We have customers who make coated glass in small factories and still carry plates by hand between a coater, a dryer and an oven. They want one enclosed slot die coating line for a cleanroom. It takes plates of 650 x 780 x 0.7 mm out of a cassette, cleans them with plasma, coats them, dries them under vacuum, bakes them for two minutes at up to 110 °C, measures the film and puts them back. The wet film is 10 to 30 µm, even to 5 %, with no more than 5 mm left bare at the edges. The inks are solvent based, around 10 mPa·s. We need 15 plates an hour, and an hour's running without anyone loading it. The customers' open cassettes hold ten plates and measure 740 x 830 mm, 690 high.

The typical room gives us 11 x 6 m, with 3 m from the raised floor to the ceiling. The floor panels are loose and take no bolts; the slab is 200 mm below, and it trembles a little from the neighbours' machines. Keep the whole line under 7 tonnes. There is 400 V three-phase at 32 A, and nitrogen at 6 bar. In the ceiling we get a 300 mm exhaust, a separate 100 mm outlet for ozone, and an ISO-K 160 flange to the vacuum pump, which is the building's. If the extraction fails, the wet and hot work must stop by itself. It's for Europe, so nobody may be able to reach a moving axis.

We expect to sell five a year. I'd like each to cost us under €800,000 to build, so please don't plan on tooling that five machines can't pay for. How you do it and who makes the parts is up to you.

## Design

## What the film asks of the machine

The film is put on 774 x 644 mm, 3 mm inside each edge. At 10 µm that takes 774 x 644 x 0.01 = 5.0 mL, and at 30 µm 15 mL, so a 20 mL pump does any plate in one stroke.

For such films the die's lips may have to run as low as 16 µm over the glass. Every choice in the coater is judged against those 16 µm.

Fifteen plates an hour is 240 s each. A two-minute bake fits into that with one hot plate. An hour unattended takes 15 plates, so two cassettes of ten must stand ready; they last 80 minutes.

## Layout

| Choice | Alternative | Why it loses |
|---|---|---|
| The die travels on a gantry; the table stands still | Moving table under a fixed die | The pin lift reaches 322 mm below the table's top. Here it sinks into the base; a moving table would have to carry it all above its rails |
| Granite base | Welded steel base | With 1 K between top and bottom, a 220 mm deep steel base bows about 4 µm over the plate's length, granite about 2 µm |
| Robot on a 4 m floor track | Fixed robot | Even halfway between the far cassette and the coater it would need 2.2 m of reach; on the track 1.62 m is enough |
| Air cylinders for two-position moves | Servo axes | Pins, aligners, wiper, hot plate and dryer lid only go from stop to stop. Servos would add cost for positions nobody uses |

The coater stands at one end. The robot runs down the middle, with two cassette ports and the bake rack in front and the dryer behind. The plasma head and the film gauge share a beam over the robot's aisle.

The coater stands on four isolators against the floor's tremor. Their damping is to be worked out from the slab's measured tremor. The feet rest on the loose panels, so the buyer must confirm what load these bear. The robot's track has its own anchors and touches no part of the coater. All anchors pass through the raised floor to the slab.

## Holding 16 µm

The beam that carries the die is 80 x 180 mm aluminium, with side pockets that leave a 20 mm web. It spans 990 mm between its seats. With about 870 N of die, beam and dosing parts it sags 5FL³/384EI = 5 µm, without counting the die's own stiffness. A solid beam only 120 mm high would sag 13 µm, most of the gap.

Each end has its own ball screw and servo, so the die can be levelled. About 105 kg is lifted, or 515 N a side. On a 5 mm lead that takes 515 x 0.005 / 2π = 0.41 N m of the servo's 1.27 N m. Brakes hold the beam without power. An eccentric stop on each side is set to halt the lips 8 µm above the glass if the control fails; how far it gives under the servos' full force is to be tested. It is gauged on one plate: the lips would hit a plate over 8 µm thicker, and stay too high over one as much thinner. The plates' thickness tolerance must come from the buyer, and be added up with the errors of table, rails and beam before release.

Two ironless linear motors drive the gantry, because they neither cog nor pull on their tracks. Their 600 N on about 190 kg gives 3 m/s², so 50 mm/s is reached within 0.4 mm.

The table is lapped granite, 70 mm thick, on three posts, so it cannot rock. Vacuum grooves hold the plate, and two corner aligners square it first.

## An even flow from the die

A 0.1 mm shim sets the slit. Ink enters in the middle of a half-round manifold of 10 mm radius, and air leaves at both ends of its crown. At 50 mm/s and 10 µm the flow is 0.32 mL/s. The 46 mm long slit then takes about 2.8 kPa, the manifold less than 1 Pa, so the ends get what the middle gets.

Flow grows with the cube of the slit. For 5 % in the film the slit must hold 1.7 µm over its width. That calls for ground and lapped die bodies in 17-4PH.

Dried ink on the lips would leave streaks. A notched rubber pad therefore wipes the lips and both flanks between plates, with solvent jets on one side of it and gas jets on the other.

## Reaching every station

Two 600 mm links, and a fork that holds the plate's middle 550 mm from the wrist, reach 2 x 600 x cos 22° + 550 = 1663 mm at the shoulder's stop. The dryer, the farthest station, lies at 1620 mm. The lowest station, on the hot plate's pins, and the top rack level are 710 mm apart, within the lift's 800 mm.

## Drying and baking

The air presses on the dryer's lid with 0.1 N/mm². Its 40 mm top bends by up to 0.3 mm over the 690 x 820 mm room; a 20 mm top would bend eight times as much. Lid and yoke weigh about 140 kg, or 1.4 kN, against 3.7 kN from two 63 mm cylinders. Rod locks hold the lid up without air.

The hot plate grows 0.55 mm at its screws when it is at 130 °C. These stand in radial slots with 2 mm each way, so its middle stays in place. Five rack levels above it cool the plates.

## Fumes and hands

Flow switches watch the two ducts at the ink tanks, the one at the bake rack and the ozone duct; the duct from the roof has none. Low flow at any of them cuts dosing, rinsing, plasma and heater until someone resets it. The roof's duct needs a fifth switch that does the same. The explosion risk from solvent vapour is not yet assessed; that must settle which devices may stand where.

The gantry and the robot run closer to the doors than a hand travels while they stop. Six spring-locked guard locks can therefore be opened from outside only at standstill. Light curtains guard the two ports.

## Pieces at five lines a year

No casting pattern or mould pays back over five machines, so the shapes suit saws, lasers, folding and milling.

| Pieces | Material | Process and what it asks |
|---|---|---|
| Base, table | Granite | Sawn, milled, drilled, lapped; threads sit in bonded metal |
| Rail beds | Steel C45 | Milled and ground, with a shoulder for the rail |
| Beam, columns, saddles | 6061-T6 | Milled from plate; dowel holes held to 0.04 mm |
| Die bodies | 17-4PH | Milled, aged, ground, lapped |
| Enclosure posts and rails | 6063-T6 profile | Sawn, drilled, tapped; screws go into the cores |
| Windows; upper panels | Dissipative polycarbonate; PVC | Routed, with a tongue for the slot |
| Side module, dryer and coater frames | 304 or S235 tube | Sawn and welded |
| Covers, trays | 304, DC01 | Laser cut and folded |
| Ducts | 304, 0.8 mm | Rolled and seam welded |
| Dryer chamber and lid | 5083 | Milled from plate |
| Robot arms; fork | 6061-T6; 7075-T6 | Milled; the arms are closed to boxes by welded floors |
| Lift pins, rollers | PEEK | Turned |

Front and back walls share their sills and rails. That saves different bars, but leaves a few spare holes.

**Bought:** rails, motors, ball screws, cylinders, rotary actuators, the robot's track and lift, pump, valves, filters, plasma head, film gauge, guard locks and controls.

## Order of assembly

1. Set the floor trunking, the cabinet and the coater's stand; lay the granite.
2. Fit pin lift, table, aligners and wiper, then rails, towers, beam and die.
3. Level and anchor the track, and build the robot.
4. Glaze the enclosure in two sections and roll them over the machines; add roof and doors.
5. Place the side module and the dryer.
6. Hang the exhaust, fit the valve boards under the floor, and finish hoses and wiring.

## Check against the brief

| Target | Verdict |
|---|---|
| Plate and cassette sizes | Met: a 700 x 830 mm table for the plate; two ports, 820 mm wide and about 1 m high, for the cassettes |
| 15 plates an hour | To be tested; five handovers leave the robot 48 s for each |
| One hour unattended | Met, 80 min at that rate |
| Film 10 to 30 µm | Dose met, 15 of 20 mL; coating to be tested |
| Even to 5 % | To be tested |
| Bare edge up to 5 mm | Set to 3 mm, up to 4.1 mm at a corner, as the aligners' play lets the plate shift and turn; the ink's spread to be tested |
| Bake at 110 °C for 2 min | Met by the plate's 130 °C rating; evenness to be tested |
| Room 11 x 6 m, 3 m high | Met: 9.54 x 5.18 m with the operator's chairs; the ducts end at the ceiling |
| Under 7 t | Met by estimate, 6.1 t dry |
| For a cleanroom | Nine U15 fan filters provided; particle count to be tested |
| 400 V, 32 A | Met if the 230 V loads are spread evenly over the phases: 12 kW is then about 17 A. They need a neutral, which the buyer must confirm |
| Nitrogen and ceiling connections | Ceiling met: 300 and 100 mm ducts, ISO-K 160 flange; nitrogen use to be worked out |
| Stop on failed extraction | Provided, except for the roof's duct; to be tested on site |
| No reach to moving axes | Missed at the floor: 135 mm stays open under the enclosure's sills, and the robot's turntable swings within 285 mm of their outer faces. The side module and the dryer, both open to the aisle, leave 110 and 135 mm at the floor. Missed at the ports too: a hand can get to the fork before it stops; its limited speed and force are to be tested. Doors locked |
| Under €800,000 | Not costed; air cylinders, cut and folded parts and bought axes serve it. Quotes are needed before release |

**Weak spots**
- The fork works closer to the light curtains than a hand travels while it stops. Inside a port it depends on a safely limited speed and force, which is still to be proved. Each port needs a door, locked unless the fork is held in the aisle; a cassette change then waits for the fork.
- The gap under the sills needs a guard before the line may run: perforated skirting down to the floor, as the filters' air leaves there. The side module's ends and the dryer's sides need it too, or an arm can come up inside them and over the sill to the turntable.
- The arm has only 43 mm of reach to spare at the dryer.
- The drains of tanks and wiper end under the raised floor. They need a solvent waste line there, which is not among the room's connections. Without one, a closed, vented solvent can with a level switch must take them above the floor, as they now end only 78 mm over the slab; its size and the fall to it are to be worked out.
- The drying time depends on the building's pump; 45 s down to 30 mbar is an estimate. The buyer must state the pump's speed.

**Open points**
- Skirting, port doors, the fifth flow switch and the solvent can are not yet in the model that follows.
- The first three hold up its release; so does the can, unless the room gets a waste line.
- Release also waits for the explosion assessment, the plates' thickness tolerance, the floor panels' load and the quotes.

design.py (build123d, millimetres) builds the pieces and their assembly, and ends with product, the parts list, where each made piece names the folder of its shop programs. Its other words: bodies: what moves as one, the first standing still; joins: how the copies of a body hold; joints: a tree, each at 0 in the pose drawn; couples: gears, screws, belts and cables; order: each copy with the way it comes from, and how far; show: about six seconds of the product at work; stands: false if it is held, hung or bolted down; mounted: what a wall, door or bench holds; beside: lies by the product; yearly: how many are made in a year; spec: the ratings, loads, sizes and flows of such a product; drives: what moves each axis; tools: tool points with their payload; harnesses: wires and cables with their ends, holds and runs, cut to length; tolerances: datums, sizes and fits that matter, by piece. Part 1 of 11:

FILE: design.py
"""Enclosed slot die coating line for glass plates of 650 x 780 mm.

Each module has its sizes, its pieces, and a function that fits them in the order of assembly.
Screw holes are hole series: a screw is placed once, and gives each piece that it joins its hole (HOLES).
"""

import math
from collections import Counter, defaultdict, namedtuple
from contextlib import contextmanager
from functools import cache, wraps
from itertools import pairwise

from build123d import *


UP, DOWN, RIGHT, LEFT, BACK, FRONT = (0, 0, 1), (0, 0, -1), (1, 0, 0), (-1, 0, 0), (0, 1, 0), (0, -1, 0)
BOTH = (-1, 1)
CUT = Mode.SUBTRACT

GLASS_L, GLASS_W, GLASS_T = 780, 650, 0.7
TABLE_L, TABLE_W = GLASS_L + 50, GLASS_W + 50  # vacuum table and hot plate
CEILING = 3000
PLENUM = 200  # from the slab up to the raised floor, from which all heights are counted
WIDTH, HEIGHT = 1900, 2550  # the enclosure
MIDDLE = WIDTH / 2  # the line's axis
SHEET = 1.5  # covers

# Metric screws: pitch, clearance hole, cap head, counterbore, key
Metric = namedtuple("Metric", "pitch clear head bore key")
METRIC = {4: Metric(0.7, 4.5, 7, 8, 3), 5: Metric(0.8, 5.5, 8.5, 9.5, 4), 6: Metric(1, 6.6, 10, 11, 5), 8: Metric(1.25, 9, 13, 14, 6),
          10: Metric(1.5, 11, 16, 18, 8), 12: Metric(1.75, 12.5, 18, 20, 10), 16: Metric(2, 17.5, 24, 26, 14)}
BUTTON_HEAD = {4: (7.6, 2.2, 2.5), 5: (9.5, 2.75, 3), 6: (10.5, 3.3, 4)}  # across, high, key
DOWEL_D, DOWEL_L = 8, 30
DOWEL_PRESS, DOWEL_LIGHT, DOWEL_SLIP = DOWEL_D - 0.02, DOWEL_D - 0.01, DOWEL_D + 0.03
G18 = (9.73, 0.907)  # pipe thread G1/8: major diameter, pitch
PORT_CORE, PORT_DEPTH, PORT_THREAD = 8.8, 12, 9
HOSE_THREAD = (8, 18)  # for a hose's own nipple, long enough to hold in plastics
Port = namedtuple("Port", "plane depth bore", defaults=(4,))  # a G1/8 port that looks along the plane's normal, with its passage

# Material and finish
PROFILE = ("aluminium 6063-T6", "aluminium")
ALUMINIUM = ("aluminium 6061-T6", "aluminium")
BLACK_ALUMINIUM = ("aluminium 6061-T6", "black anodised aluminium")
WHITE_ALUMINIUM = ("aluminium 6061-T6", "#e6e4dc paint")
ALUMINIUM_SHEET = ("aluminium 5052-H32", "aluminium")
STAINLESS = ("stainless steel 304", "stainless steel")
POLISHED = ("stainless steel 304", "polished stainless steel")
WETTED = ("stainless steel 316L", "stainless steel")
IVORY_STEEL = ("mild steel S235", "#e2dfd2 paint")
BLACK_STEEL = ("mild steel S235", "#1c1c1e paint")
BLACK_SHEET = ("steel DC01", "#1c1c1e paint")
GREY_SHEET = ("steel DC01", "#9b9d9c paint")
GLAZING = ("PC ESD", "clear")
PANELLING = ("PVC", "#cfcec8 plastic")
GRANITE = ("granite", "#26272a plastic")
PEEK = ("PEEK", "#b9a582 plastic")


# ---------------------------------------------------------------- features

def span(size):
    """A pair as it is; one number as a width about zero."""
    return sorted(size) if isinstance(size, (tuple, list)) else (-size / 2, size / 2)


def grid(dx, dy, z=0, x=0, y=0):
    """The four corners of a rectangle about (x, y)."""
    return [(x + i * dx / 2, y + j * dy / 2, z) for i in BOTH for j in BOTH]


def middle_of(pair):
    return sum(pair) / 2


def tall(pair):
    return pair[1] - pair[0]


def polar(radius, angle):
    return radius * math.cos(math.radians(angle)), radius * math.sin(math.radians(angle))


def circle_of(d, count, z=0, x=0, y=0, start=45):
    return [(x + u, y + v, z) for u, v in (polar(d / 2, start + 360 * k / count) for k in range(count))]


def facing(origin=(0, 0, 0), z=UP, x=None):
    """A plane that looks along z; on a wall its y points up."""
    return Plane(origin, x_dir=x or (RIGHT if abs(z[2]) > 0.999 else Vector(UP).cross(Vector(z))), z_dir=z)


def block(x, y, z, mode=Mode.ADD):
    (x0, x1), (y0, y1), (z0, z1) = span(x), span(y), span(z)
    with Locations((x0, y0, z0)):
        Box(x1 - x0, y1 - y0, z1 - z0, align=Align.MIN, mode=mode)


def slab(x, y, z, r, mode=Mode.ADD, plane=Plane.XY, at=((0, 0),)):
    """A rectangle with round corners, extruded; "at" repeats it."""
    (x0, x1), (y0, y1), (z0, z1) = span(x), span(y), span(z)
    with BuildSketch(plane.offset(z0)) as outline:
        with Locations(*[((x0 + x1) / 2 + p[0], (y0 + y1) / 2 + p[1]) for p in at]):
            if r:
                RectangleRounded(x1 - x0, y1 - y0, r)
            else:
                Rectangle(x1 - x0, y1 - y0)
    extrude(outline.sketch, z1 - z0, dir=plane.z_dir, mode=mode)


def disc(d, z, mode=Mode.ADD, plane=Plane.XY, at=((0, 0),), bore=0):
    """A circle or ring, extruded; "at" repeats it."""
    z0, z1 = span(z)
    with BuildSketch(plane.offset(z0)) as outline:
        with Locations(*[tuple(p[:2]) for p in at]):
            Circle(d / 2)
            if bore:
                Circle(bore / 2, mode=CUT)
    extrude(outline.sketch, z1 - z0, dir=plane.z_dir, mode=mode)


def long_holes(d, z, at, play=4, angle=0):
    """Slots at an angle to x, for screws that stand far apart."""
    z0, z1 = span(z)
    with BuildSketch(Plane.XY.offset(z0)) as outline:
        with Locations(*[tuple(p[:2]) for p in at]):
            SlotOverall(d + play, d, angle)
    extrude(outline.sketch, z1 - z0, dir=UP, mode=CUT)


def figure(points, plane=Plane.XY):
    """A polygon; a third number rounds that corner."""
    with BuildSketch(plane) as outline:
        Polygon(*[p[:2] for p in points], align=None)
        for u, v, *radius in points:
            if radius and radius[0]:
                fillet(outline.vertices().sort_by_distance((u, v, 0))[0], radius[0])
    return outline.sketch


def prism(points, z, mode=Mode.ADD, plane=Plane.XY):
    z0, z1 = span(z)
    extrude(figure(points, plane.offset(z0)), z1 - z0, dir=plane.z_dir, mode=mode)


def hexagon(flats, z, mode=Mode.ADD, plane=Plane.XY):
    prism([polar(flats / math.sqrt(3), 60 * k) for k in range(6)], z, mode, plane)


def turned(points, mode=Mode.ADD, plane=Plane.XY):
    """An outline of (radius, height), revolved about the plane's normal."""
    revolve(figure(points, Plane(plane.origin, x_dir=plane.x_dir, z_dir=-plane.y_dir)), Axis(plane.origin, plane.z_dir), mode=mode)


def stud(d, length):
    """The outline of a turned thread under z = 0, with its chamfer and a relief of two pitches."""
    pitch = METRIC[d].pitch
    root = d / 2 - 0.75 * pitch
    return [(0, -length), (root, -length), (d / 2, 0.75 * pitch - length), (d / 2, -2 * pitch), (root, -2 * pitch), (root, 0)]


def folded(path, t, z, plane=Plane.XY, radius=1):
    """Sheet of thickness t on the left of a path, bent at an inner radius of so many t."""
    inner, outer = radius * t, (radius + 1) * t
    points = [Vector(*p) for p in path]
    ways = [(b - a).normalized() for a, b in pairwise(points)]
    near, far = [], []
    for point, a, b in zip(points, ways[:1] + ways, ways + ways[-1:]):
        other = point + Vector(-a.Y - b.Y, a.X + b.X) * (t / (1 + a.dot(b)))
        turn = a.cross(b).Z
        radii = (0, 0) if abs(turn) < 1e-6 else (outer, inner) if turn > 0 else (inner, outer)
        near.append((point.X, point.Y, radii[0]))
        far.append((other.X, other.Y, radii[1]))
    prism(near + far[::-1], z, plane=plane)


def tray(length, width, height, t):
    """Four sides folded up; the corners are welded shut."""
    folded([(-length / 2, height), (-length / 2, 0), (length / 2, 0), (length / 2, height)], t, width - 4 * t, Plane.XZ)
    folded([(-width / 2, height), (-width / 2, 0), (width / 2, 0), (width / 2, height)], t, length - 4 * t, Plane.YZ)


def bent(points, d, radius, bore=0):
    """Rod or tube along points, with round bends."""
    with BuildLine() as path:
        FilletPolyline(*points, radius=radius)
    with BuildSketch(Plane(points[0], z_dir=Vector(points[1]) - Vector(points[0]))) as section:
        Circle(d / 2)
        if bore:
            Circle(bore / 2, mode=CUT)
    sweep(section.sketch, path.wire())


def elbow(d, wall, radius):
    """A quarter bend that starts along z and ends along x."""
    with BuildSketch() as section:
        Circle(d / 2)
        Circle(d / 2 - wall, mode=CUT)
    revolve(section.sketch, Axis((radius, 0, 0), BACK), 90)


def flat_panel(w, h, t=SHEET, r=0):
    with BuildPart() as part:
        slab(w, h, (0, t), r)
    return part.part


def square_tube(size, wall, length):
    with BuildPart() as part:
        slab(size, size, (0, length), wall + 0.5)
        slab(size - 2 * wall, size - 2 * wall, (0, length), 0.5, CUT)
    return part.part


def round_tube(d, wall, length):
    with BuildPart() as part:
        disc(d, (0, length), bore=d - 2 * wall)
    return part.part


# ---------------------------------------------------------------- parts list, hole series, order of assembly

# A hole in its piece's coordinates. With "tap" it is drilled to d and depth, and tapped to tap_depth.
ScrewHole = namedtuple("ScrewHole", "at along d depth tap tap_depth bore bore_depth", defaults=(0, 0, 0, 0))
PIECES, PLACES, HOLES = {}, defaultdict(list), defaultdict(list)
BODIES, JOINS, JOINTS, COUPLES, DRIVES, TOOLS = defaultdict(list, frame=[]), [], [], [], [], []
BESIDE, MOUNTED, ORDER = [], [], [[]]


def piece(**words):
    """Enters make_<piece> in the parts list, and gives it its holes of the hole series as its last feature."""
    def enter(shape):
        folder = shape.__name__.removeprefix("make_")
        name = folder.replace("_", " ").capitalize()
        PIECES[name] = words if "bought" in words else {"folder": folder, **words}

        @cache
        @wraps(shape)
        def drilled():
            blank = shape()
            if not HOLES[name]:
                return blank
            steps = [(h, d, depth) for h in HOLES[name] for d, depth in ((h.d, h.depth), (h.tap, h.tap_depth), (h.bore, h.bore_depth)) if depth]
            with BuildPart() as part:
                add(blank)
                add([Solid.make_cylinder(d / 2, depth, facing(h.at, h.along)) for h, d, depth in steps], mode=CUT)
            return part.part
        return drilled
    return enter


def made(stuff, **words):
    return piece(material=stuff[0], finish=stuff[1], **words)


def bought(name, finish, grams, **words):
    return piece(bought=name, finish=finish, grams=grams, **words)


def thread(size, start, end, male=True):
    """A thread by its metric size or (diameter, pitch), between two heights on z or two points."""
    d, pitch = size if isinstance(size, tuple) else (size, METRIC[size].pitch)
    start, end = (p if isinstance(p, tuple) else (0, 0, p) for p in (start, end))
    return {"male": male, "d": d, "pitch": pitch, "from": start, "to": end}


def stud_thread(d, length):
    return thread(d, -2 * METRIC[d].pitch, -length)


def tidy(vector):
    return tuple(round(v, 4) + 0 for v in vector)


def join(how, copies, *others):
    """Joins one copy, or each of a list, to each of the others."""
    JOINS.extend([copy, other, how] for copy in ([copies] if isinstance(copies, str) else copies) for other in others)


def copies_of(*names):
    return [f"{name}-{k + 1}" for name in names for k in range(len(PLACES[name]))]


COVER_HOLE = 5.8  # ISO 273 coarse, for the M5 button heads of sheets and covers, which stand far apart


class Site:
    """A frame of reference in which copies are fitted, and the body that they move with."""

    def __init__(self, place=Location(), body="frame"):
        self.place, self.body = place, body

    def at(self, origin=(0, 0, 0), z=UP, x=None, body=None):
        return Site(self.place * facing(origin, z, x).location, body or self.body)

    def point(self, p):
        return tidy((self.place * Pos(*p)).position)

    def way(self, v):
        return tidy((self.place * Pos(*v)).position - self.place.position)

    def copy(self, name, origin=(0, 0, 0), z=UP, x=None):
        PLACES[name].append(self.at(origin, z, x).place)
        BODIES[self.body].append(f"{name}-{len(PLACES[name])}")
        return BODIES[self.body][-1]

    def step(self, copies, way=UP, travel=300, then=None):
        """A step of the order. Seen from their place outward, the copies go along way, and then by a second move."""
        move = {"path": [self.way(Vector(way) * travel), self.way(then)]} if then else {"from": self.way(way), "travel": travel}
        ORDER[-1].append({"put": copies, **move})

    def put(self, name, origin=(0, 0, 0), z=UP, x=None, way=None, travel=300, then=None):
        """Fits one copy. It comes from where its z points, unless "way" says otherwise."""
        return self.put_all(name, [origin], z, x, way, travel, then)[0]

    def put_all(self, name, origins, z=UP, x=None, way=None, travel=300, then=None):
        copies = [self.copy(name, origin, z, x) for origin in origins]
        self.step(copies, way or z, travel, then)
        return copies

    @contextmanager
    def group(self, name, way=UP, travel=300, then=None):
        """What is fitted inside is built aside, and then comes in as one."""
        ORDER.append([])
        yield
        steps = ORDER.pop()
        ORDER[-1].append({"group": name, "steps": steps})
        self.step(["@" + name], way, travel, then)

    def hole(self, copy, point, along, *sizes):
        name, _, number = copy.rpartition("-")
        own = Site(PLACES[name][int(number) - 1].inverse() * self.place)
        hole = ScrewHole(tuple(round(v, 2) for v in own.point(point)), own.way(along), *sizes)
        from_behind = hole._replace(at=tidy(Vector(hole.at) + Vector(hole.along) * hole.depth), along=tidy(-Vector(hole.along)))
        if hole not in HOLES[name] and (hole.bore or from_behind not in HOLES[name]):  # a rail for either wall is counterbored from both sides
            HOLES[name].append(hole)
            if hole.tap and "bought" in PIECES[name]:
                self.list_thread(name, hole)
        return name, hole

    @staticmethod
    def list_thread(name, hole):
        entry = thread(hole.tap, hole.at, tidy(Vector(hole.at) + Vector(hole.along) * hole.tap_depth), male=False)
        if entry not in PIECES[name].setdefault("threads", []):
            PIECES[name]["threads"].append(entry)

    def tap(self, copy, points, along, d, length, listed=False, wall=0):
        """Tapped holes for a thread that goes in by length, or right through a wall."""
        pitch, length = METRIC[d].pitch, max(length, 1.5 * d)
        for point in points:
            name, hole = self.hole(copy, point, along, round(d - pitch, 1), math.ceil(length + 5 * pitch), d, wall or math.ceil(length + 2 * pitch))
            if listed:
                self.list_thread(name, hole)

    def screws(self, size, points, head, through, into, grip, sink=0, travel=None, then=None):
        """Screws such as "M8x25" (cap) or "B5x10" (button head) at points on the face that looks toward head.
        grip: from that face to the tapped piece; sink: the counterbore's depth."""
        d, length = map(int, size[1:].split("x"))
        name, standard = (f"Screw {size}", "ISO4762") if size[0] == "M" else (f"Button screw M{size[1:]}", "ISO7380")
        PIECES[name] = {"bought": f"{standard} M{size[1:]}", "finish": "stainless steel"}
        inward = -Vector(head)
        for copy in [through] if isinstance(through, str) else through:
            for point in points:
                self.hole(copy, point, inward, COVER_HOLE if size.startswith("B5") else METRIC[d].clear, grip, 0, 0, METRIC[d].bore * bool(sink), sink)
        self.tap(into, [Vector(p) + inward * grip for p in points], inward, d, length + sink - grip)
        return self.put_all(name, [Vector(p) + inward * sink for p in points], head, travel=travel or length + sink + 5, then=then)

    def dowels(self, points, into, depth, d=DOWEL_PRESS):
        """Dowels pressed half their length into a face that looks up."""
        for point in points:
            self.hole(into, point, DOWN, d, depth)
        join("press", self.put_all("Dowel", [Vector(point) - (0, 0, DOWEL_L / 2) for point in points], travel=DOWEL_L), into)

    def dowel_holes(self, points, copy, depth):
        """Their reamed holes in the piece that stands on them."""
        for point in points:
            self.hole(copy, point, UP, DOWEL_SLIP, depth)

    def studs(self, name, points, z, into, d, length, travel=None, wall=0, then=None):
        """Pieces with a thread of their own under z = 0, screwed into a copy."""
        self.tap(into, points, -Vector(z), d, length, "bought" not in PIECES[name], wall)
        return self.put_all(name, points, z, travel=travel or length + 5, then=then)

    def joint(self, name, kind, origin, axis, limits=None, **words):
        """A joint on this site's body; gives the same site on the body that it moves."""
        JOINTS.append({"name": name, "type": kind, "on": self.body, "moves": name, "at": self.point(origin), "axis": self.way(axis), **({"range": limits} if limits else {}), **words})
        return self.at(body=name)


def drive(joint, by, rated, peak, speed, brake=False):
    """Where two motors or cylinders share an axis, "by" names the first, and the ratings are those of both"""
    DRIVES.append({"joint": joint, "by": by, "rated": rated, "peak": peak, "speed": speed, "brake": brake})


FLOOR = Site()


# ---------------------------------------------------------------- standard parts of all modules

@cache
def make_screw(d, length):
    size = METRIC[d]
    with BuildPart() as part:
        turned([(0, -length), (d / 2 - 0.5, -length), (d / 2, 0.5 - length), (d / 2, 0), (size.head / 2, 0), (size.head / 2, d), (0, d)])
        hexagon(size.key, (0.45 * d, d), CUT)
    return part.part


@cache
def make_button_screw(d, length):
    head, high, key = BUTTON_HEAD[d]
    with BuildPart() as part:
        turned([(0, -length), (d / 2, -length), (d / 2, 0), (head / 2, 0), (0.45 * head, 0.4 * high), (0.25 * head, high), (0, high)])
        hexagon(key, (0.4 * high, high), CUT)
    return part.part


EARTH_THREAD, STUD_COLLAR = 10, 3  # earth wires take a screw in aluminium, and a welded stud on steel


@bought("earthing screw M6 with captive toothed washer", "zinc steel", 2, threads=[thread(6, 0, -EARTH_THREAD)])
def make_earth_screw():
    return make_button_screw(6, EARTH_THREAD)


@bought("earthing stud M6 on a weld base 28, with toothed nut, A2", "stainless steel", 13, material="stainless steel 304")
def make_earth_stud():
    with BuildPart() as part:
        turned([(0, 0), (14, 0), (14, 1.2), (6, 1.2), (6, STUD_COLLAR), (3, STUD_COLLAR), (3, 14), (0, 14)])
        hexagon(10, (STUD_COLLAR + 1, STUD_COLLAR + 6))
    return part.part


FOOT_THREAD = 18


def levelling_foot(height):
    """A cone on an M12 stem with its lock nut; z = 0 is the underside of the frame."""
    with BuildPart() as part:
        turned([(0, -height), (32, -height), (32, 5 - height), (11, 20 - height), (11, 28 - height), (6, 28 - height), (6, FOOT_THREAD), (0, FOOT_THREAD)])
        hexagon(18, (-10, 0))
    return part.part


def stem_castor(height, wheel, stem, length):
    with BuildPart() as part:
        disc(stem, (-4, length))
        disc(0.5 * wheel + 8, (wheel + 4 - height, 0))
        prism([(-16, wheel + 8 - height), (16, wheel + 8 - height), (26, wheel / 2 - 8 - height), (8, wheel / 2 - 8 - height)], 30, plane=Plane.XZ)
        turned([(0, -11), (wheel / 2, -11, 4), (wheel / 2, 11, 4), (0, 11)], plane=facing((16, 0, wheel / 2 - height), FRONT))
    return part.part


PULL_W, PULL_H = 110, 44  # cut-out of a flush pull


@bought("snap-in flush pull 130 x 62, satin chrome on PA6", "stainless steel", 40, material="PA6")
def make_flush_pull():
    with BuildPart() as part:
        slab(130, 62, (0, 2), 3)
        slab(PULL_W - 0.2, PULL_H - 0.2, (-16, 0), 2)
        prism([(side * y, z) for side in BOTH for y, z in ((PULL_H / 2 + 0.4, -SHEET), (PULL_H / 2 - 0.2, -6))[::side]], 30, plane=Plane.YZ)  # barbs
        slab(PULL_W - 4, PULL_H - 3, (-14.5, 0), 1, CUT)
        slab(92, 32, (0, 2), 2, CUT)
    return part.part


STOP_BOX, STOP_SCREWS = (80, 140, 65), 15


@bought("emergency stop in a box, 2 NC, 24 V", "#d9d6c8 plastic", 260)
def make_stop_box():
    with BuildPart() as part:
        slab(*STOP_BOX[:2], (0, STOP_BOX[2]), 6)
        disc(60, (STOP_BOX[2], STOP_BOX[2] + 1))
        disc(22, (STOP_BOX[2] - 20, STOP_BOX[2] + 1), CUT)
        disc(20, (0, 22), plane=facing((0, STOP_BOX[1] / 2, 30), BACK))  # gland
    return part.part


@bought("emergency stop in a box, 2 NC, 24 V", "#c8201a plastic", 40)
def make_stop_button():
    with BuildPart() as part:
        turned([(0, -21), (11, -21), (11, 0), (14, 0), (14, 16), (20, 16), (20, 28, 5), (0, 30)])
    return part.part


def fit_stop_box(site, into, x, over=None, t=0):
    pair = [site.copy("Stop box"), site.copy("Stop button", (0, 0, STOP_BOX[2] + 1))]
    site.step(pair)
    site.screws("M5x20", [(x, side * 56, STOP_BOX[2]) for side in BOTH], UP, [pair[0], over] if over else pair[0], into, STOP_BOX[2] + t, STOP_BOX[2] - 6)


NUT_D, NUT_H = 10, 8.4
PROBE_THREAD, PROBE_L, PROBE_SOCKET = (NUT_D, 10), 85, facing((0, 0, 55))


@piece(bought="ISO4032 M10", finish="stainless steel", material="stainless steel 304")
def make_nut():
    with BuildPart() as part:
        hexagon(16, (0, NUT_H))
        disc(NUT_D, (0, NUT_H), CUT)
    return part.part


@bought("thermal air flow switch for ducts, 1 to 10 m/s, opens on low flow or a fault, stud M10, 24 V 1 W", "stainless steel", 140, threads=[thread(PROBE_THREAD[0], 0, -PROBE_THREAD[1])])
def make_flow_switch():
    """One stands in the mouth of each duct that has a damper, and one in that of the ozone duct.
    Under 3 of the usual 4.7 m/s, dosing, rinsing, plasma, ioniser and heater are cut until reset by hand."""
    with BuildPart() as part:
        disc(7, (-PROBE_L, 0))
        disc(PROBE_THREAD[0], (-PROBE_THREAD[1], 0))
        hexagon(22, (0, 8))
        disc(26, (8, 45))
        socket(PROBE_SOCKET, 12)
    return part.part


TOWER, TIER = "signal tower 60, 24 V 6 W", 50
TOWER_BASE = 165


@bought(TOWER, "#d9d6c8 plastic", 300, threads=[thread(12, 0, -12)])
def make_tower_base():
    with BuildPart() as part:
        turned([(0, -12), (6, -12), (6, 0), (12, 0), (12, 35), (30, 50), (30, TOWER_BASE), (0, TOWER_BASE)])
    return part.part


@bought(TOWER, "#a9c4f2 plastic", 300, threads=[thread(12, 0, -12)])
def make_blue_tier():
    """On its pole; the side module's tower has this fourth lamp."""
    with BuildPart() as part:
        turned([(0, -12), (6, -12), (6, 0), (12, 0), (12, TOWER_BASE - TIER - 15), (30, TOWER_BASE - TIER), (30, TOWER_BASE), (0, TOWER_BASE)])
    return part.part


def tower_tier():
    with BuildPart() as part:
        turned([(0, 0), (30, 0), (30, TIER, 3), (0, TIER)])
    return part.part


@bought(TOWER, "#1f7a3a plastic", 60)
def make_green_tier():
    return tower_tier()


@bought(TOWER, "#ffc23a plastic", 60)
def make_amber_tier():
    return tower_tier()


@bought(TOWER, "#b01c16 plastic", 60)
def make_red_tier():
    return tower_tier()


def fit_signal_tower(site, base, into, over=0):
    site.tap(into, [(0, 0, -over)], DOWN, 12, 12)
    site.step([site.copy(base), *(site.copy(f"{colour} tier", (0, 0, TOWER_BASE + k * TIER)) for k, colour in enumerate(("Green", "Amber", "Red")))])


def fit_foot(name, point, into, site=FLOOR, stem=FOOT_THREAD, x=None):
    site.tap(into, [point], UP, 12, FOOT_THREAD)
    return site.put(name, point, x=x, way=DOWN, travel=stem + 5)


ANCHOR_MOUTH, ANCHOR_DEPTH = 26, 62  # a floor anchor's thread lies between these depths
FOOT_LUG, FOOT_LUG_T = 58, 4  # the hole in a foot's lug, and its thickness


@bought("anchor M12 for raised floors, 200 high, flange bonded to the slab", "zinc steel", 270, threads=[thread(12, -ANCHOR_MOUTH, -ANCHOR_DEPTH, male=False)])
def make_floor_anchor():
    """Its sleeve ends flush with the raised floor, whose loose panels hold no screw"""
    with BuildPart() as part:
        turned([(0, -PLENUM), (28, -PLENUM), (28, 4 - PLENUM), (6, 4 - PLENUM), (6, -72), (9, -68), (9, 0), (0, 0)])
        disc(13, (-ANCHOR_MOUTH, 0), CUT)
        disc(12, (-ANCHOR_DEPTH, 0), CUT)
    return part.part


def anchor_lug(z, hole=FOOT_LUG):
    """It reaches along x from a foot's base."""
    prism([(0, -31), (hole + 18, -16, 14), (hole + 18, 16, 14), (0, 31)], (z, z + FOOT_LUG_T))


def fit_anchors(copy, points, grip=FOOT_LUG_T, travel=ANCHOR_DEPTH, then=None):
    """Screws a copy to floor anchors, at points of its own plan. The anchors are set from under the raised floor."""
    name, _, number = copy.rpartition("-")
    place = PLACES[name][int(number) - 1]
    site = Site(Pos(Z=-place.position.Z) * place)
    for x, y in points:
        MOUNTED.append(FLOOR.put("Floor anchor", site.point((x, y, 0)), way=LEFT, travel=100))
        site.hole(copy, (x, y, grip), DOWN, METRIC[12].clear, grip)
    site.put_all("Screw M12x60", [(x, y, grip) for x, y in points], travel=travel, then=then)


# ---------------------------------------------------------------- aluminium profiles, slot B8 on a grid of 30

POST, DOOR_T = 60, 30
SLOT_OFFSET, SLOT_MOUTH, SLOT_LIP, SLOT_WIDTH, SLOT_DEPTH = 15, 8.2, 2.2, 16.5, 9
SLOT_RECESS = 0.4  # of the skin over a closed slot
CORE_M12, CORE_M8 = 10.2, 6.8
CORE_SEAT = 22  # a screw across the middle bears on the boss round the core
IN_WALL, AT_JOINT, LEFT_CORNER, RIGHT_CORNER, AS_SILL = (0, 180), (90, 270), (0, 270), (180, 270), (0,)  # the glazed faces, as turns from +y


def cut_slot(across, face, turn, glazed):
    """A T-slot at x = across in the face at y = face, turned about the middle. Only glazed faces have theirs open: the others gather no dust."""
    half = [(SLOT_WIDTH / 2, SLOT_LIP), (SLOT_WIDTH / 2, 4.8), (SLOT_MOUTH / 2, SLOT_DEPTH)]
    with Locations(Rot(Z=turn) * Pos(across, face)):
        Polygon(*[(side * u, -v) for side in BOTH for u, v in half[::-side]], align=None, mode=CUT)
        Rectangle(SLOT_MOUTH, 2 * (SLOT_LIP if glazed else SLOT_RECESS), mode=CUT)


@cache
def frame_section(glazed):
    """A sill has no slots in its underside, where the feet screw in."""
    with BuildSketch() as section:
        Rectangle(POST, POST)
        for turn in (0, 90, 270) if glazed == AS_SILL else range(0, 360, 90):
            for side in BOTH:
                cut_slot(side * SLOT_OFFSET, POST / 2, turn, turn in glazed)
        with PolarLocations(0, 4):
            Polygon((-7, 9), (7, 9), (9, 11), (9, 19), (5, 23), (-5, 23), (-9, 19), (-9, 11), align=None, mode=CUT)
        with GridLocations(2 * SLOT_OFFSET, 2 * SLOT_OFFSET, 2, 2):
            Circle(CORE_M8 / 2, mode=CUT)
        Circle(CORE_M12 / 2, mode=CUT)
    return section.sketch


@cache
def door_section():
    with BuildSketch() as section:
        Rectangle(POST, DOOR_T)
        for turn in (0, 180):
            for side in BOTH:
                cut_slot(side * SLOT_OFFSET, DOOR_T / 2, turn, False)
            cut_slot(0, POST / 2, turn + 90, True)
        with GridLocations(SLOT_OFFSET, 0, 3, 1):
            Circle(CORE_M8 / 2, mode=CUT)
    return section.sketch


def frame_bar(length, glazed=IN_WALL):
    section = frame_section(glazed)
    with BuildPart() as part:
        extrude(section, length)
    return part.part


def door_bar(length):
    section = door_section()
    with BuildPart() as part:
        extrude(section, length)
    return part.part


# ---------------------------------------------------------------- welded frames, guides and actuators of all modules

TUBE, TUBE_WALL = 40, 3
PLAY = 0.05  # in bought guides and bearings


def frame_tube(length):
    return square_tube(TUBE, TUBE_WALL, length)


def weld_rail(site, name, size, posts, a, b, z):
    """A tube at height z between the posts that stand at a and b."""
    along = (Vector(*b) - Vector(*a)).normalized()
    rail = site.put(name, Vector(*a, z) + along * size / 2, tidy(along), way=tidy(along.cross(Vector(UP))), travel=size + 20)
    join("weld", rail, posts[a], posts[b])
    return rail


def weld_frame(site, size, post, xs, ys, z, rail_x, levels_x, rail_y, levels_y):
    """Posts on a grid with rails between them. Gives the posts by (x, y), and the rails by their middles (x, y, z)."""
    places = [(x, y) for x in xs for y in ys]
    members = dict(zip(places, site.put_all(post, [(*p, z) for p in places])))
    runs = [(rail_x, (a, y), (b, y), h) for h in levels_x for y in ys for a, b in pairwise(xs)]
    runs += [(rail_y, (x, a), (x, b), h) for h in levels_y for x in xs for a, b in pairwise(ys)]
    for name, a, b, h in runs:
        members[(a[0] + b[0]) / 2, (a[1] + b[1]) / 2, h] = weld_rail(site, name, size, members, a, b, h)
    return members


# Profile rails with square blocks, along x: rail width, height, hole pitch; block top, width, length, underside, holes
Guide = namedtuple("Guide", "w h pitch top block_w block_l under holes")
RAIL_30, RAIL_20 = Guide(28, 26, 80, 45, 60, 98, 6, (40, 40)), Guide(20, 17.5, 60, 30, 44, 78, 4.6, (36, 32))


def rail_outline(size, grow=0):
    w, h = size.w / 2, size.h
    half = [(w + grow, 0), (w + grow, 0.35 * h), (0.65 * w + grow, 0.5 * h), (0.65 * w + grow, 0.62 * h), (w + grow, 0.77 * h), (w + grow, h + grow)]
    return half + [(-u, v) for u, v in half[::-1]]


def guide_rail(size, length):
    with BuildPart() as part:
        prism(rail_outline(size), length, plane=Plane.YZ)
    return part.part


def guide_block(size):
    with BuildPart() as part:
        block(0.72 * size.block_l, size.block_w, (size.under, size.top))
        block(size.block_l, size.block_w - 2, (size.under, size.top - 1))  # return caps and wipers
        prism(rail_outline(size, PLAY), size.block_l, CUT, Plane.YZ)
    return part.part


def row(length, pitch):
    """Places at this pitch, centred on a length."""
    count = int(length // pitch)
    return [(k - count / 2) * pitch for k in range(count + 1)]


# Linear units, along x: body width and height, stroke, slider length and deck thickness, end caps
Unit = namedtuple("Unit", "w h stroke slider deck cap")


def unit_outline(unit, grow=0):
    w, h = unit.w / 2, unit.h
    half = [(w + grow, 0), (w + grow, 0.6 * h + grow), (w - 0.15 * h + grow, 0.6 * h + grow), (w - 0.15 * h + grow, 0.8 * h - grow), (w + grow, 0.8 * h - grow), (w + grow, h + grow)]
    return half + [(-u, v) for u, v in half[::-1]]


def unit_body(unit):
    inner = unit.stroke + unit.slider
    prism(unit_outline(unit), inner, plane=Plane.YZ)
    for side in BOTH:
        block((side * inner / 2, side * (inner / 2 + unit.cap)), unit.w, (0, unit.h + unit.deck / 2))


def unit_slider(unit):
    slab(unit.slider, unit.w + 0.4 * unit.h, (0.5 * unit.h, unit.h + unit.deck), 2)
    prism(unit_outline(unit, PLAY), unit.slider, CUT, Plane.YZ)


def fit_unit(site, joint, name, unit, position, chain=None):
    """A linear unit whose slider stands at position from the start of its stroke; chain: where its own energy chain begins.
    Gives the moving site on the slider's deck, and both copies."""
    words = {"flexes": site.copy(f"{name} chain", *chain)} if chain else {}
    moving = site.joint(joint, "slide", (0, 0, unit.h), RIGHT, (-position, unit.stroke - position), **words).at((position - unit.stroke / 2, 0, 0))
    pair = [site.copy(f"{name} body"), moving.copy(f"{name} slider")]
    site.step([*pair, *words.values()])
    return moving.at((0, 0, unit.h + unit.deck)), pair


def cap_of(unit, side, y=0):
    """The top of an end cap, where its screws go in."""
    return side * (unit.stroke + unit.slider + unit.cap) / 2, y, unit.h + unit.deck / 2


# Energy chains: outer width and height, radius of the middle line, pitch of the links
Chain = namedtuple("Chain", "w h radius pitch")
TALL_CHAIN, WIDE_CHAIN, SLIM_CHAIN, MICRO_CHAIN = Chain(73, 40, 100, 46), Chain(73, 35, 100, 46), Chain(30, 22, 50, 30), Chain(20, 15, 28, 20)
CHAIN_END, TIE_SLOT, TIE_BRIDGE = 30, (8, 4), 5  # an end bracket; the slot for a cable tie, and the height of its bridge


def chain_straight(travel, offset=0):
    """Both straight runs together, if the fixed end lies by offset off the middle of the travel."""
    return travel / 2 + abs(offset) + 2 * CHAIN_END + 10


def energy_chain(size, straight, moving_end):
    """Its lower run lies on z = 0 from the fixed end toward +x; the upper run comes back to x = moving_end."""
    w, h, radius, pitch = size
    bend, side, bar = (straight + moving_end) / 2, 0.11 * w, 0.1 * h
    with BuildPart() as part:
        for width, depth, mode in ((w, h, Mode.ADD), (w - 2 * side, h - 2 * bar, CUT)):
            with BuildSketch(Plane.XZ.offset(-width / 2)):
                with Locations((bend, h / 2 + radius)):
                    Circle(radius + depth / 2)
                    Circle(radius - depth / 2, mode=CUT)
                    Rectangle(2 * radius, 4 * radius, align=(Align.MAX, Align.CENTER), mode=CUT)
                for start, z in ((0, h / 2), (moving_end, h / 2 + 2 * radius)):
                    with Locations(((start + bend) / 2, z)):
                        Rectangle(bend - start, depth)
            extrude(amount=width, mode=mode)
        links = [Pos(start + CHAIN_END + (k + 0.5) * pitch, 0, z) for start, z in ((0, h / 2), (moving_end, h / 2 + 2 * radius)) for k in range(int((bend - start - CHAIN_END) // pitch))]
        count = round(math.pi * radius / pitch)
        links += [Pos(bend, 0, h / 2 + radius) * Rot(Y=180 * (k + 0.5) / count) * Pos(Z=radius) for k in range(count)]
        with Locations(*links):
            Box(0.55 * pitch, w - 2 * side, 1.5 * h, mode=CUT)  # between the cross bars
    return part.part


def tie_slots(z, places, plane=Plane.XY):
    """Slots for cable ties round bundles that run along x."""
    slab(*TIE_SLOT, z, 1.5, CUT, plane, places)


def tie_bridge(plane=Plane.XY):
    """An eye for a cable tie round a bundle that runs along y."""
    slab(10, 30, (0, TIE_BRIDGE), 0, plane=plane)
    slab(10, 14, (0, TIE_BRIDGE - 2), 0, CUT, plane)


def socket(plane, d):
    """The collar of a round socket or push-in port, with its mouth on the plane."""
    disc(d, (-10, 0), plane=plane)


# Guided air cylinders of bore 63, along z
CYLINDER_FOOT, CYLINDER_DEAD, CYLINDER_PLATE = 12, 72, 16
CYLINDER_RODS, SLIDE_HOLES = ((-58, 0), (58, 0)), ((-30, -22), (30, 22))


def cylinder_height(stroke):
    return CYLINDER_DEAD + stroke + CYLINDER_PLATE


def cylinder_case(stroke):
    top = CYLINDER_DEAD + stroke
    with BuildPart() as part:
        slab(162, 110, (0, CYLINDER_FOOT), 5)
        slab(162, 78, (0, top), 6)
        disc(25 + 2 * PLAY, (4, top), CUT, at=CYLINDER_RODS)
        turned([(0, 22), (31.5, 22), (31.5, 46 + stroke), (10 + PLAY, 46 + stroke), (10 + PLAY, top), (0, top)], CUT)
        disc(6, (20, 39), CUT, Plane.XZ, [(0, 24), (0, 44 + stroke)])  # push-in ports
        slab(6, 22, (39, 43), 1, plane=Plane.XZ, at=[(24, 34), (24, 34 + stroke)])  # reed switches
    return part.part


def cylinder_slide(stroke):
    top = CYLINDER_DEAD + stroke
    with BuildPart() as part:
        slab(158, 70, (top + 1, top + CYLINDER_PLATE), 4)
        disc(25, (8, top + 1), at=CYLINDER_RODS)
        turned([(0, 22), (31.5 - PLAY, 22), (31.5 - PLAY, 46), (10, 46), (10, top + 1), (0, top + 1)])
    return part.part


PIN_STROKE = 50
SHORT_CYLINDER = "guided air cylinder 63 x 50 with pilot check valves, speed controls and reed switches"


@bought(SHORT_CYLINDER, "aluminium", 3250)
def make_short_cylinder_case():
    case = cylinder_case(PIN_STROKE)
    with BuildPart() as part:
        add(case)
        block(36, (39, 55), (CYLINDER_FOOT + 4, 52 + PIN_STROKE))  # the check valves, which hold the load when the air is dumped
    return part.part


@bought(SHORT_CYLINDER, "steel", 1900)
def make_short_cylinder_slide():
    return cylinder_slide(PIN_STROKE)


def fit_cylinder(site, moving, name, into, *way, out=0):
    pair = [site.copy(f"{name} cylinder case"), site.at(body=moving.body).copy(f"{name} cylinder slide", (0, 0, out))]
    site.step(pair, *way)
    site.screws("M8x25", grid(120, 94, CYLINDER_FOOT)[::3], UP, pair[0], into, CYLINDER_FOOT, travel=260)
    return pair


PIN_THREAD, LIFT_PIN, PIN_SINK = 12, 147, 2  # lift pins end this far under the table and the hot plate
REST_STUD, REST_PIN, REST_FOOT = (6, 14), 65, 20


@made(PEEK, threads=[stud_thread(5, PIN_THREAD)])
def make_lift_pin():
    with BuildPart() as part:
        turned([*stud(5, PIN_THREAD), (4, 0), (4, LIFT_PIN - 2), (2.5, LIFT_PIN), (0, LIFT_PIN)])
    return part.part


@made(PEEK, threads=[stud_thread(*REST_STUD)])
def make_rest_pin():
    """It stands free, so its wide foot takes a hand's push off the stud."""
    with BuildPart() as part:
        turned([*stud(*REST_STUD), (REST_FOOT / 2, 0), (REST_FOOT / 2, REST_FOOT), (4, REST_PIN - 2), (2.5, REST_PIN), (0, REST_PIN)])
    return part.part


@bought("glass plate 650 x 780 x 0.7", "clear", 890, material="glass", prop=True)
def make_glass_plate():
    return flat_panel(GLASS_L, GLASS_W, GLASS_T)


# ---------------------------------------------------------------- coater: stand, granite and guard

COATER = FLOOR.at((0, MIDDLE, 0))
LEG, LEG_WALL, PAD_T = 120, 5, 20  # the stand's rails
PIER, PIER_WALL = 180, 6  # its legs, flush with the rails outside
LEGS_X, LEGS_Y, LEG_Z = (-2350, -400), (-560, 560), (130, 740)
STAND_LEVELS = (LEG_Z[0] + LEG / 2, LEG_Z[1] - LEG / 2)
GRANITE_X, GRANITE_ENDS, GRANITE_W, GRANITE_T = -1405, (-1115, 1060), 1440, 220
BED_L, RIDGE_W, RIDGE_H = 2000, 1200, 135  # the granite's upper step, which carries the rails
GRANITE_Z = LEG_Z[1] + PAD_T + GRANITE_T
BED_Y, BED_W, BED_T = 620, 180, 20  # steel strips, half sunk in the granite
BED_Z = GRANITE_Z + BED_T / 2
WEDGES_X, WEDGE_Y, WEDGE_H = row(BED_L, 590), 655, RIDGE_H - BED_T / 2
SPIGOT_D, SPIGOT_L = 20, 30  # of what is bonded into granite
TABLE_X, TABLE_Z, TABLE_T = -1750, 1150, 70
TABLE_POSTS = [(-375, -310), (-375, 310), (380, 0)]  # on three points it cannot rock
LIFT_PINS = [(x, y) for x in (-330, -130, 130, 330) for y in (-185, 185)]
PIN_PLATE_T, PLATE_LIFT = 15, PIN_STROKE - PIN_SINK
PIN_PLATE_Z = TABLE_Z - PIN_SINK - LIFT_PIN - PIN_PLATE_T
WELL_Z = PIN_PLATE_Z - cylinder_height(PIN_STROKE) - PAD_T  # floor of the pin cylinder's pocket
HOOD_SIZE, HOOD_H = 180, 25
GANTRY_X = -740
BEAM_W, BEAM_H, BEAM_L = 80, 180, 1110
LIP_X, LIP_Z = GANTRY_X - BEAM_W / 2, 1230
ALIGNER, WIPER = Unit(30, 30, 100, 50, 15, 20), Unit(60, 50, 780, 100, 18, 25)
ALIGNER_REACH = 140  # from the plate's corner to the middle of the slide
ALIGNER_Z = TABLE_Z + 5 - ALIGNER.h - ALIGNER.deck  # its end caps stay under the die's lips
ALIGNER_ARM_T, ROLLER_D, ROLLER_H, ROLLER_FROM_CORNER = 12, 16, 7.5, 25
ROLLER_OFF = ROLLER_D / 2 + 0.3  # shut, the rollers leave play for the largest plate
GUARD_POSTS_X, GUARD_Y, GUARD_Z = (-2425, -1530, -320), 860, (640, 1790)
OUTRIGGER_T, OUTRIGGER_H = 20, 80
END_GUARD_W, END_GUARD_Z = 1500, 630
END_GUARD = [(0, 560), (90, 560), (145, 505), (145, 130)]  # its outline, from the stand's end face
TROUGH_Y, TROUGH_Z, TROUGH_T = 775, GUARD_Z[0] + OUTRIGGER_H, 2
CHAIN_X = GUARD_POSTS_X[1] - (TUBE + OUTRIGGER_T - CHAIN_END) / 2  # the gantry chains' fixed ends, over the middle outriggers
TROUGH_TIE, LANE = 45, 14  # two bundles lie side by side in each
RISER_AT = CHAIN_X + 105  # where the cables come up into the troughs
PAN_X, PAN_L, PAN_Z = -1000, 780, LEG_Z[0] + LEG + 2
TRAY_L, TRAY_W, TRAY_H, DRAIN_HOLE = 1010, 96, 36, 8
TRAY_Z = 92  # it lies over the wiper's cylinder, and keeps it dry
WELL_WAY, WIPER_WAY, TRAY_WAY, WAY_D = (TABLE_X, -73), (LIP_X + 140, 420), (LIP_X - 30, 485), 30  # holes for hoses through the granite
VALVES, VALVE_PITCH, ISLAND_H = 11, 20, 80
ISLAND_AT, ISLAND_X, ISLAND_STAND_T = (-100, 330, 50), (-240, 260), 3  # on a stand, above the pan's rim
RINSE_VALVE, RINSE_PORTS = (295, -20, 0), [(-12, -10, 60), (-12, 10, 60), (12, 0, 60)]  # solvent in, out, pilot
PAN_LUG, PAN_LUG_SCREWS = (72, 30), [(54, side * 12, 2) for side in BOTH]
CAN_VENT, CAN_OUTLET = facing((-70, -50, 270)), facing((130, 0, 62), RIGHT)  # on the waste can, which runs off over the pan's rim
CANISTERS_X = (-200, 250)
CANISTER_PORTS = [(side * 30, 0, 330) for side in BOTH]  # gas in, liquid out


def aligner_site(side):
    """Under the middle of an aligner's slide, with x toward the plate's corner."""
    x, y = polar(ALIGNER_REACH, 45)
    return COATER.at((TABLE_X + side * (GLASS_L / 2 + x), side * (GLASS_W / 2 + y), GRANITE_Z), x=(-side, -side, 0))


@made(IVORY_STEEL)
def make_stand_leg():
    return square_tube(PIER, PIER_WALL, tall(LEG_Z))


@made(IVORY_STEEL)
def make_stand_rail():
    return square_tube(LEG, LEG_WALL, tall(LEGS_X) + LEG - 2 * PIER)


@made(IVORY_STEEL)
def make_stand_cross_rail():
    return square_tube(LEG, LEG_WALL, tall(LEGS_Y) + LEG - 2 * PIER)


@made(IVORY_STEEL)
def make_stand_pad():
    return flat_panel(PIER - 4, PIER - 4, PAD_T, 5)


@made(IVORY_STEEL)
def make_outrigger():
    return flat_panel(GUARD_Y + TUBE / 2 - LEGS_Y[1] - LEG / 2, OUTRIGGER_H, OUTRIGGER_T)


@made(ALUMINIUM)
def make_guard_post():
    return frame_tube(GUARD_Z[1] - GUARD_Z[0])


@made(ALUMINIUM)
def make_short_guard_rail():
    return frame_tube(GUARD_POSTS_X[1] - GUARD_POSTS_X[0] - TUBE)


@made(ALUMINIUM)
def make_long_guard_rail():
    return frame_tube(GUARD_POSTS_X[2] - GUARD_POSTS_X[1] - TUBE)


@made(STAINLESS)
def make_well_plate():
    return flat_panel(180, 120, PAD_T, 22)


@made(GREY_SHEET)
def make_end_guard_strip():
    return flat_panel(END_GUARD_W, 100, 3)


ISOLATOR_LUG = 115


@bought("levelling isolator 140 with anchor lug, stud M16, 10 kN", "#3a3b3d paint", 2600, threads=[thread(16, 0, PAD_T)])
def make_isolator():
    high = LEG_Z[0] - PAD_T
    with BuildPart() as part:
        turned([(0, -high), (70, -high), (70, 35 - high), (30, 55 - high), (8, 55 - high), (8, PAD_T), (0, PAD_T)])
        hexagon(24, (-14, 0))
        anchor_lug(-high, ISOLATOR_LUG)  # on the floor's side of the rubber
    return part.part


def under_aligner(side, x=0):
    """A place along an aligner, on the granite."""
    point = aligner_site(side).point((x, 0, 0))
    return point[0] - GRANITE_X, point[1] - MIDDLE


GRANITE_SOCKETS = [(TABLE_X - GRANITE_X + x, y) for x, y in TABLE_POSTS] + [(LIP_X - GRANITE_X, cap_of(WIPER, side)[0]) for side in BOTH]
GRANITE_SOCKETS += [under_aligner(side, cap_of(ALIGNER, end)[0]) for side in BOTH for end in BOTH]
GRANITE_WAYS = [(x - GRANITE_X, y) for x, y in (WELL_WAY, WIPER_WAY, TRAY_WAY)] + [under_aligner(side) for side in BOTH]
SOCKET_D, SOCKET_DEPTH = SPIGOT_D + 0.2, SPIGOT_L + 1
LIFTING_PINS, LIFTING_PIN = [(side * 500, -105) for side in BOTH], (40, 200)

@made(("granite", "#6a625c plastic"))
def make_granite_base():
    with BuildPart() as part:
        block(GRANITE_ENDS, GRANITE_W, (-GRANITE_T, -RIDGE_H))
        block(BED_L, RIDGE_W, (-RIDGE_H, 0))
        slab(BED_L, BED_W + 0.4, (-BED_T / 2, 0), 0, CUT, at=[(0, side * BED_Y) for side in BOTH])
        slab(200, 180, (WELL_Z - GRANITE_Z, 0), 20, CUT, at=[(TABLE_X - GRANITE_X, 0)])
        disc(WAY_D, (-GRANITE_T, 0), CUT, at=GRANITE_WAYS)
        disc(SOCKET_D, (-SOCKET_DEPTH, 0), CUT, at=GRANITE_SOCKETS)
        for side in BOTH:
            disc(LIFTING_PIN[0], (side * RIDGE_W / 2, side * (RIDGE_W / 2 - LIFTING_PIN[1])), CUT, Plane.XZ, LIFTING_PINS)
    return part.part


@made(("steel C45", "steel"))
def make_rail_bed():
    with BuildPart() as part:
        block(BED_L, BED_W, (0, BED_T))
        block(BED_L, (-BED_W / 2, RAIL_EDGE), (BED_T, BED_T + RAIL_EDGE_H))
    return part.part


@bought("precision levelling wedge 125 high on a sole plate, 20 kN", "steel", 9500)
def make_levelling_wedge():
    """Four carry the outer edge of each rail bed, and set the magnet track level with its coil. The spindles point toward y."""
    with BuildPart() as part:
        slab(330, 100, (0, 20), 4)
        slab(220, (-45, 35), (20, 58), 4)
        prism([(-45, 58), (42, 58), (42, 80), (-45, 70)], 130, plane=Plane.YZ)
        slab(76, (-42, 32), (66, WEDGE_H - 12), 4)
        slab(120, 90, (WEDGE_H - 12, WEDGE_H), 4)
        for side in BOTH:
            spindle = facing((side * 40, 35, 39), BACK)
            disc(32, (0, 6), plane=spindle)
            hexagon(19, (6, 22), plane=spindle)
    return part.part


@made(GREY_SHEET)
def make_end_guard_hood():
    with BuildPart() as part:
        folded(END_GUARD[::-1], SHEET, END_GUARD_W, Plane.XZ)
    return part.part


@made(GREY_SHEET)
def make_end_guard_cheek():
    with BuildPart() as part:
        prism([(0, 0), *END_GUARD, (40, 0)], SHEET, plane=Plane.XZ)
    return part.part


@made(("steel DC01", IVORY_STEEL[1]))
def make_carrier_trough():
    x = CHAIN_X - middle_of(LEGS_X)
    with BuildPart() as part:
        folded([(-50, 40), (-50, 0), (50, 0), (50, 40)], TROUGH_T, tall(LEGS_X) + LEG - 2, Plane.YZ)
        tie_slots((0, TROUGH_T), [(x + TROUGH_TIE, 2 * k * LANE) for k in (-1, 0, 1)])
        slab((x + TROUGH_TIE + 10, x + 160), 68, (0, TROUGH_T), 12, CUT)
    return part.part


@made(STAINLESS)
def make_tank_pan():
    with BuildPart() as part:
        tray(PAN_L, 2 * LEGS_Y[1] + LEG, 50, 2)
        disc(DRAIN_HOLE, (0, 2), CUT, at=[(PAN_L / 2 - 40, LEGS_Y[1] - LEG)])
    return part.part


@made(STAINLESS)
def make_pan_lug():
    """Welded outside the tank pan and the drip tray, so that no screw goes through their floors"""
    with BuildPart() as part:
        folded([(0, PAN_LUG[1]), (0, 0), (PAN_LUG[0], 0)], 2, 40, Plane.XZ)
    return part.part


@made(STAINLESS)
def make_island_stand():
    with BuildPart() as part:
        folded([(58, -ISLAND_AT[2]), (58, 0), (-58, 0), (-58, -ISLAND_AT[2])], ISLAND_STAND_T, (ISLAND_X[0], RINSE_VALVE[0] + 30), Plane.YZ)
    return part.part


@bought("air operated 2/2 diaphragm valve for solvents, PFA, normally shut, stud M8", "#e9e7de plastic", 110, threads=[thread(8, 0, -8)])
def make_rinse_valve():
    with BuildPart() as part:
        disc(8, (-8, 0))
        slab(40, 40, (0, 48), 4)
        disc(12, (48, RINSE_PORTS[0][2]), at=RINSE_PORTS, bore=4)
    return part.part


@bought("pressure canister 8 L with bottle, relief valve and level switch, 2 bar", "stainless steel", 5200)
def make_canister():
    """The first holds ink, the second solvent."""
    with BuildPart() as part:
        turned([(0, 0), (105, 0), (105, 260), (120, 260), (120, 285), (60, 305), (0, 305)])
        disc(16, (300, CANISTER_PORTS[0][2]), at=CANISTER_PORTS, bore=4)
        socket(facing((0, 35, 312)), 12)
    return part.part


@bought("PFA trap tank 1 L with level sensors", "#e9e7de plastic", 900)
def make_trap_tank():
    with BuildPart() as part:
        turned([(0, 0), (70, 0), (70, 12), (45, 12), (45, 220, 10), (0, 220)])
        disc(14, (215, 240), at=circle_of(44, 3, start=-60), bore=4)
        socket(facing((0, 52, 180), BACK), 12)
    return part.part


@bought("HDPE waste can 10 L with level switch", "#e9e7de plastic", 800)
def make_waste_can():
    with BuildPart() as part:
        slab(240, 190, (0, 260), 30)
        disc(60, (260, 290), at=[(60, 0)])
        disc(4, (260, 290), CUT, at=[(45, side * 10) for side in BOTH])
        disc(14, (-12, 0), plane=CAN_VENT, bore=4)
        disc(18, (-12, 0), plane=CAN_OUTLET, bore=8)
        socket(facing((74, 0, 296)), 12)
    return part.part


def valve_x(valve):
    return (valve - 5.5) * VALVE_PITCH


@bought("field bus valve island, 11 valves and 18 inputs on nine sockets, with dump valve, filter regulator, nitrogen regulator and vacuum ejectors, 24 V 14 W", "#7d8791 plastic", 4000)
def make_valve_island():
    with BuildPart() as part:
        block(ISLAND_X, 104, (0, 10))
        slab(VALVE_PITCH - 2, 100, (10, ISLAND_H), 2, at=[(valve_x(k + 1), 0) for k in range(VALVES)])
        slab((-210, -102), 100, (10, ISLAND_H), 4)  # bus node
        slab(50, 50, (10, 130), 6, at=[(150, 0), (205, 0)])
        disc(36, (130, 175), at=[(150, 0), (205, 0)])
    return part.part
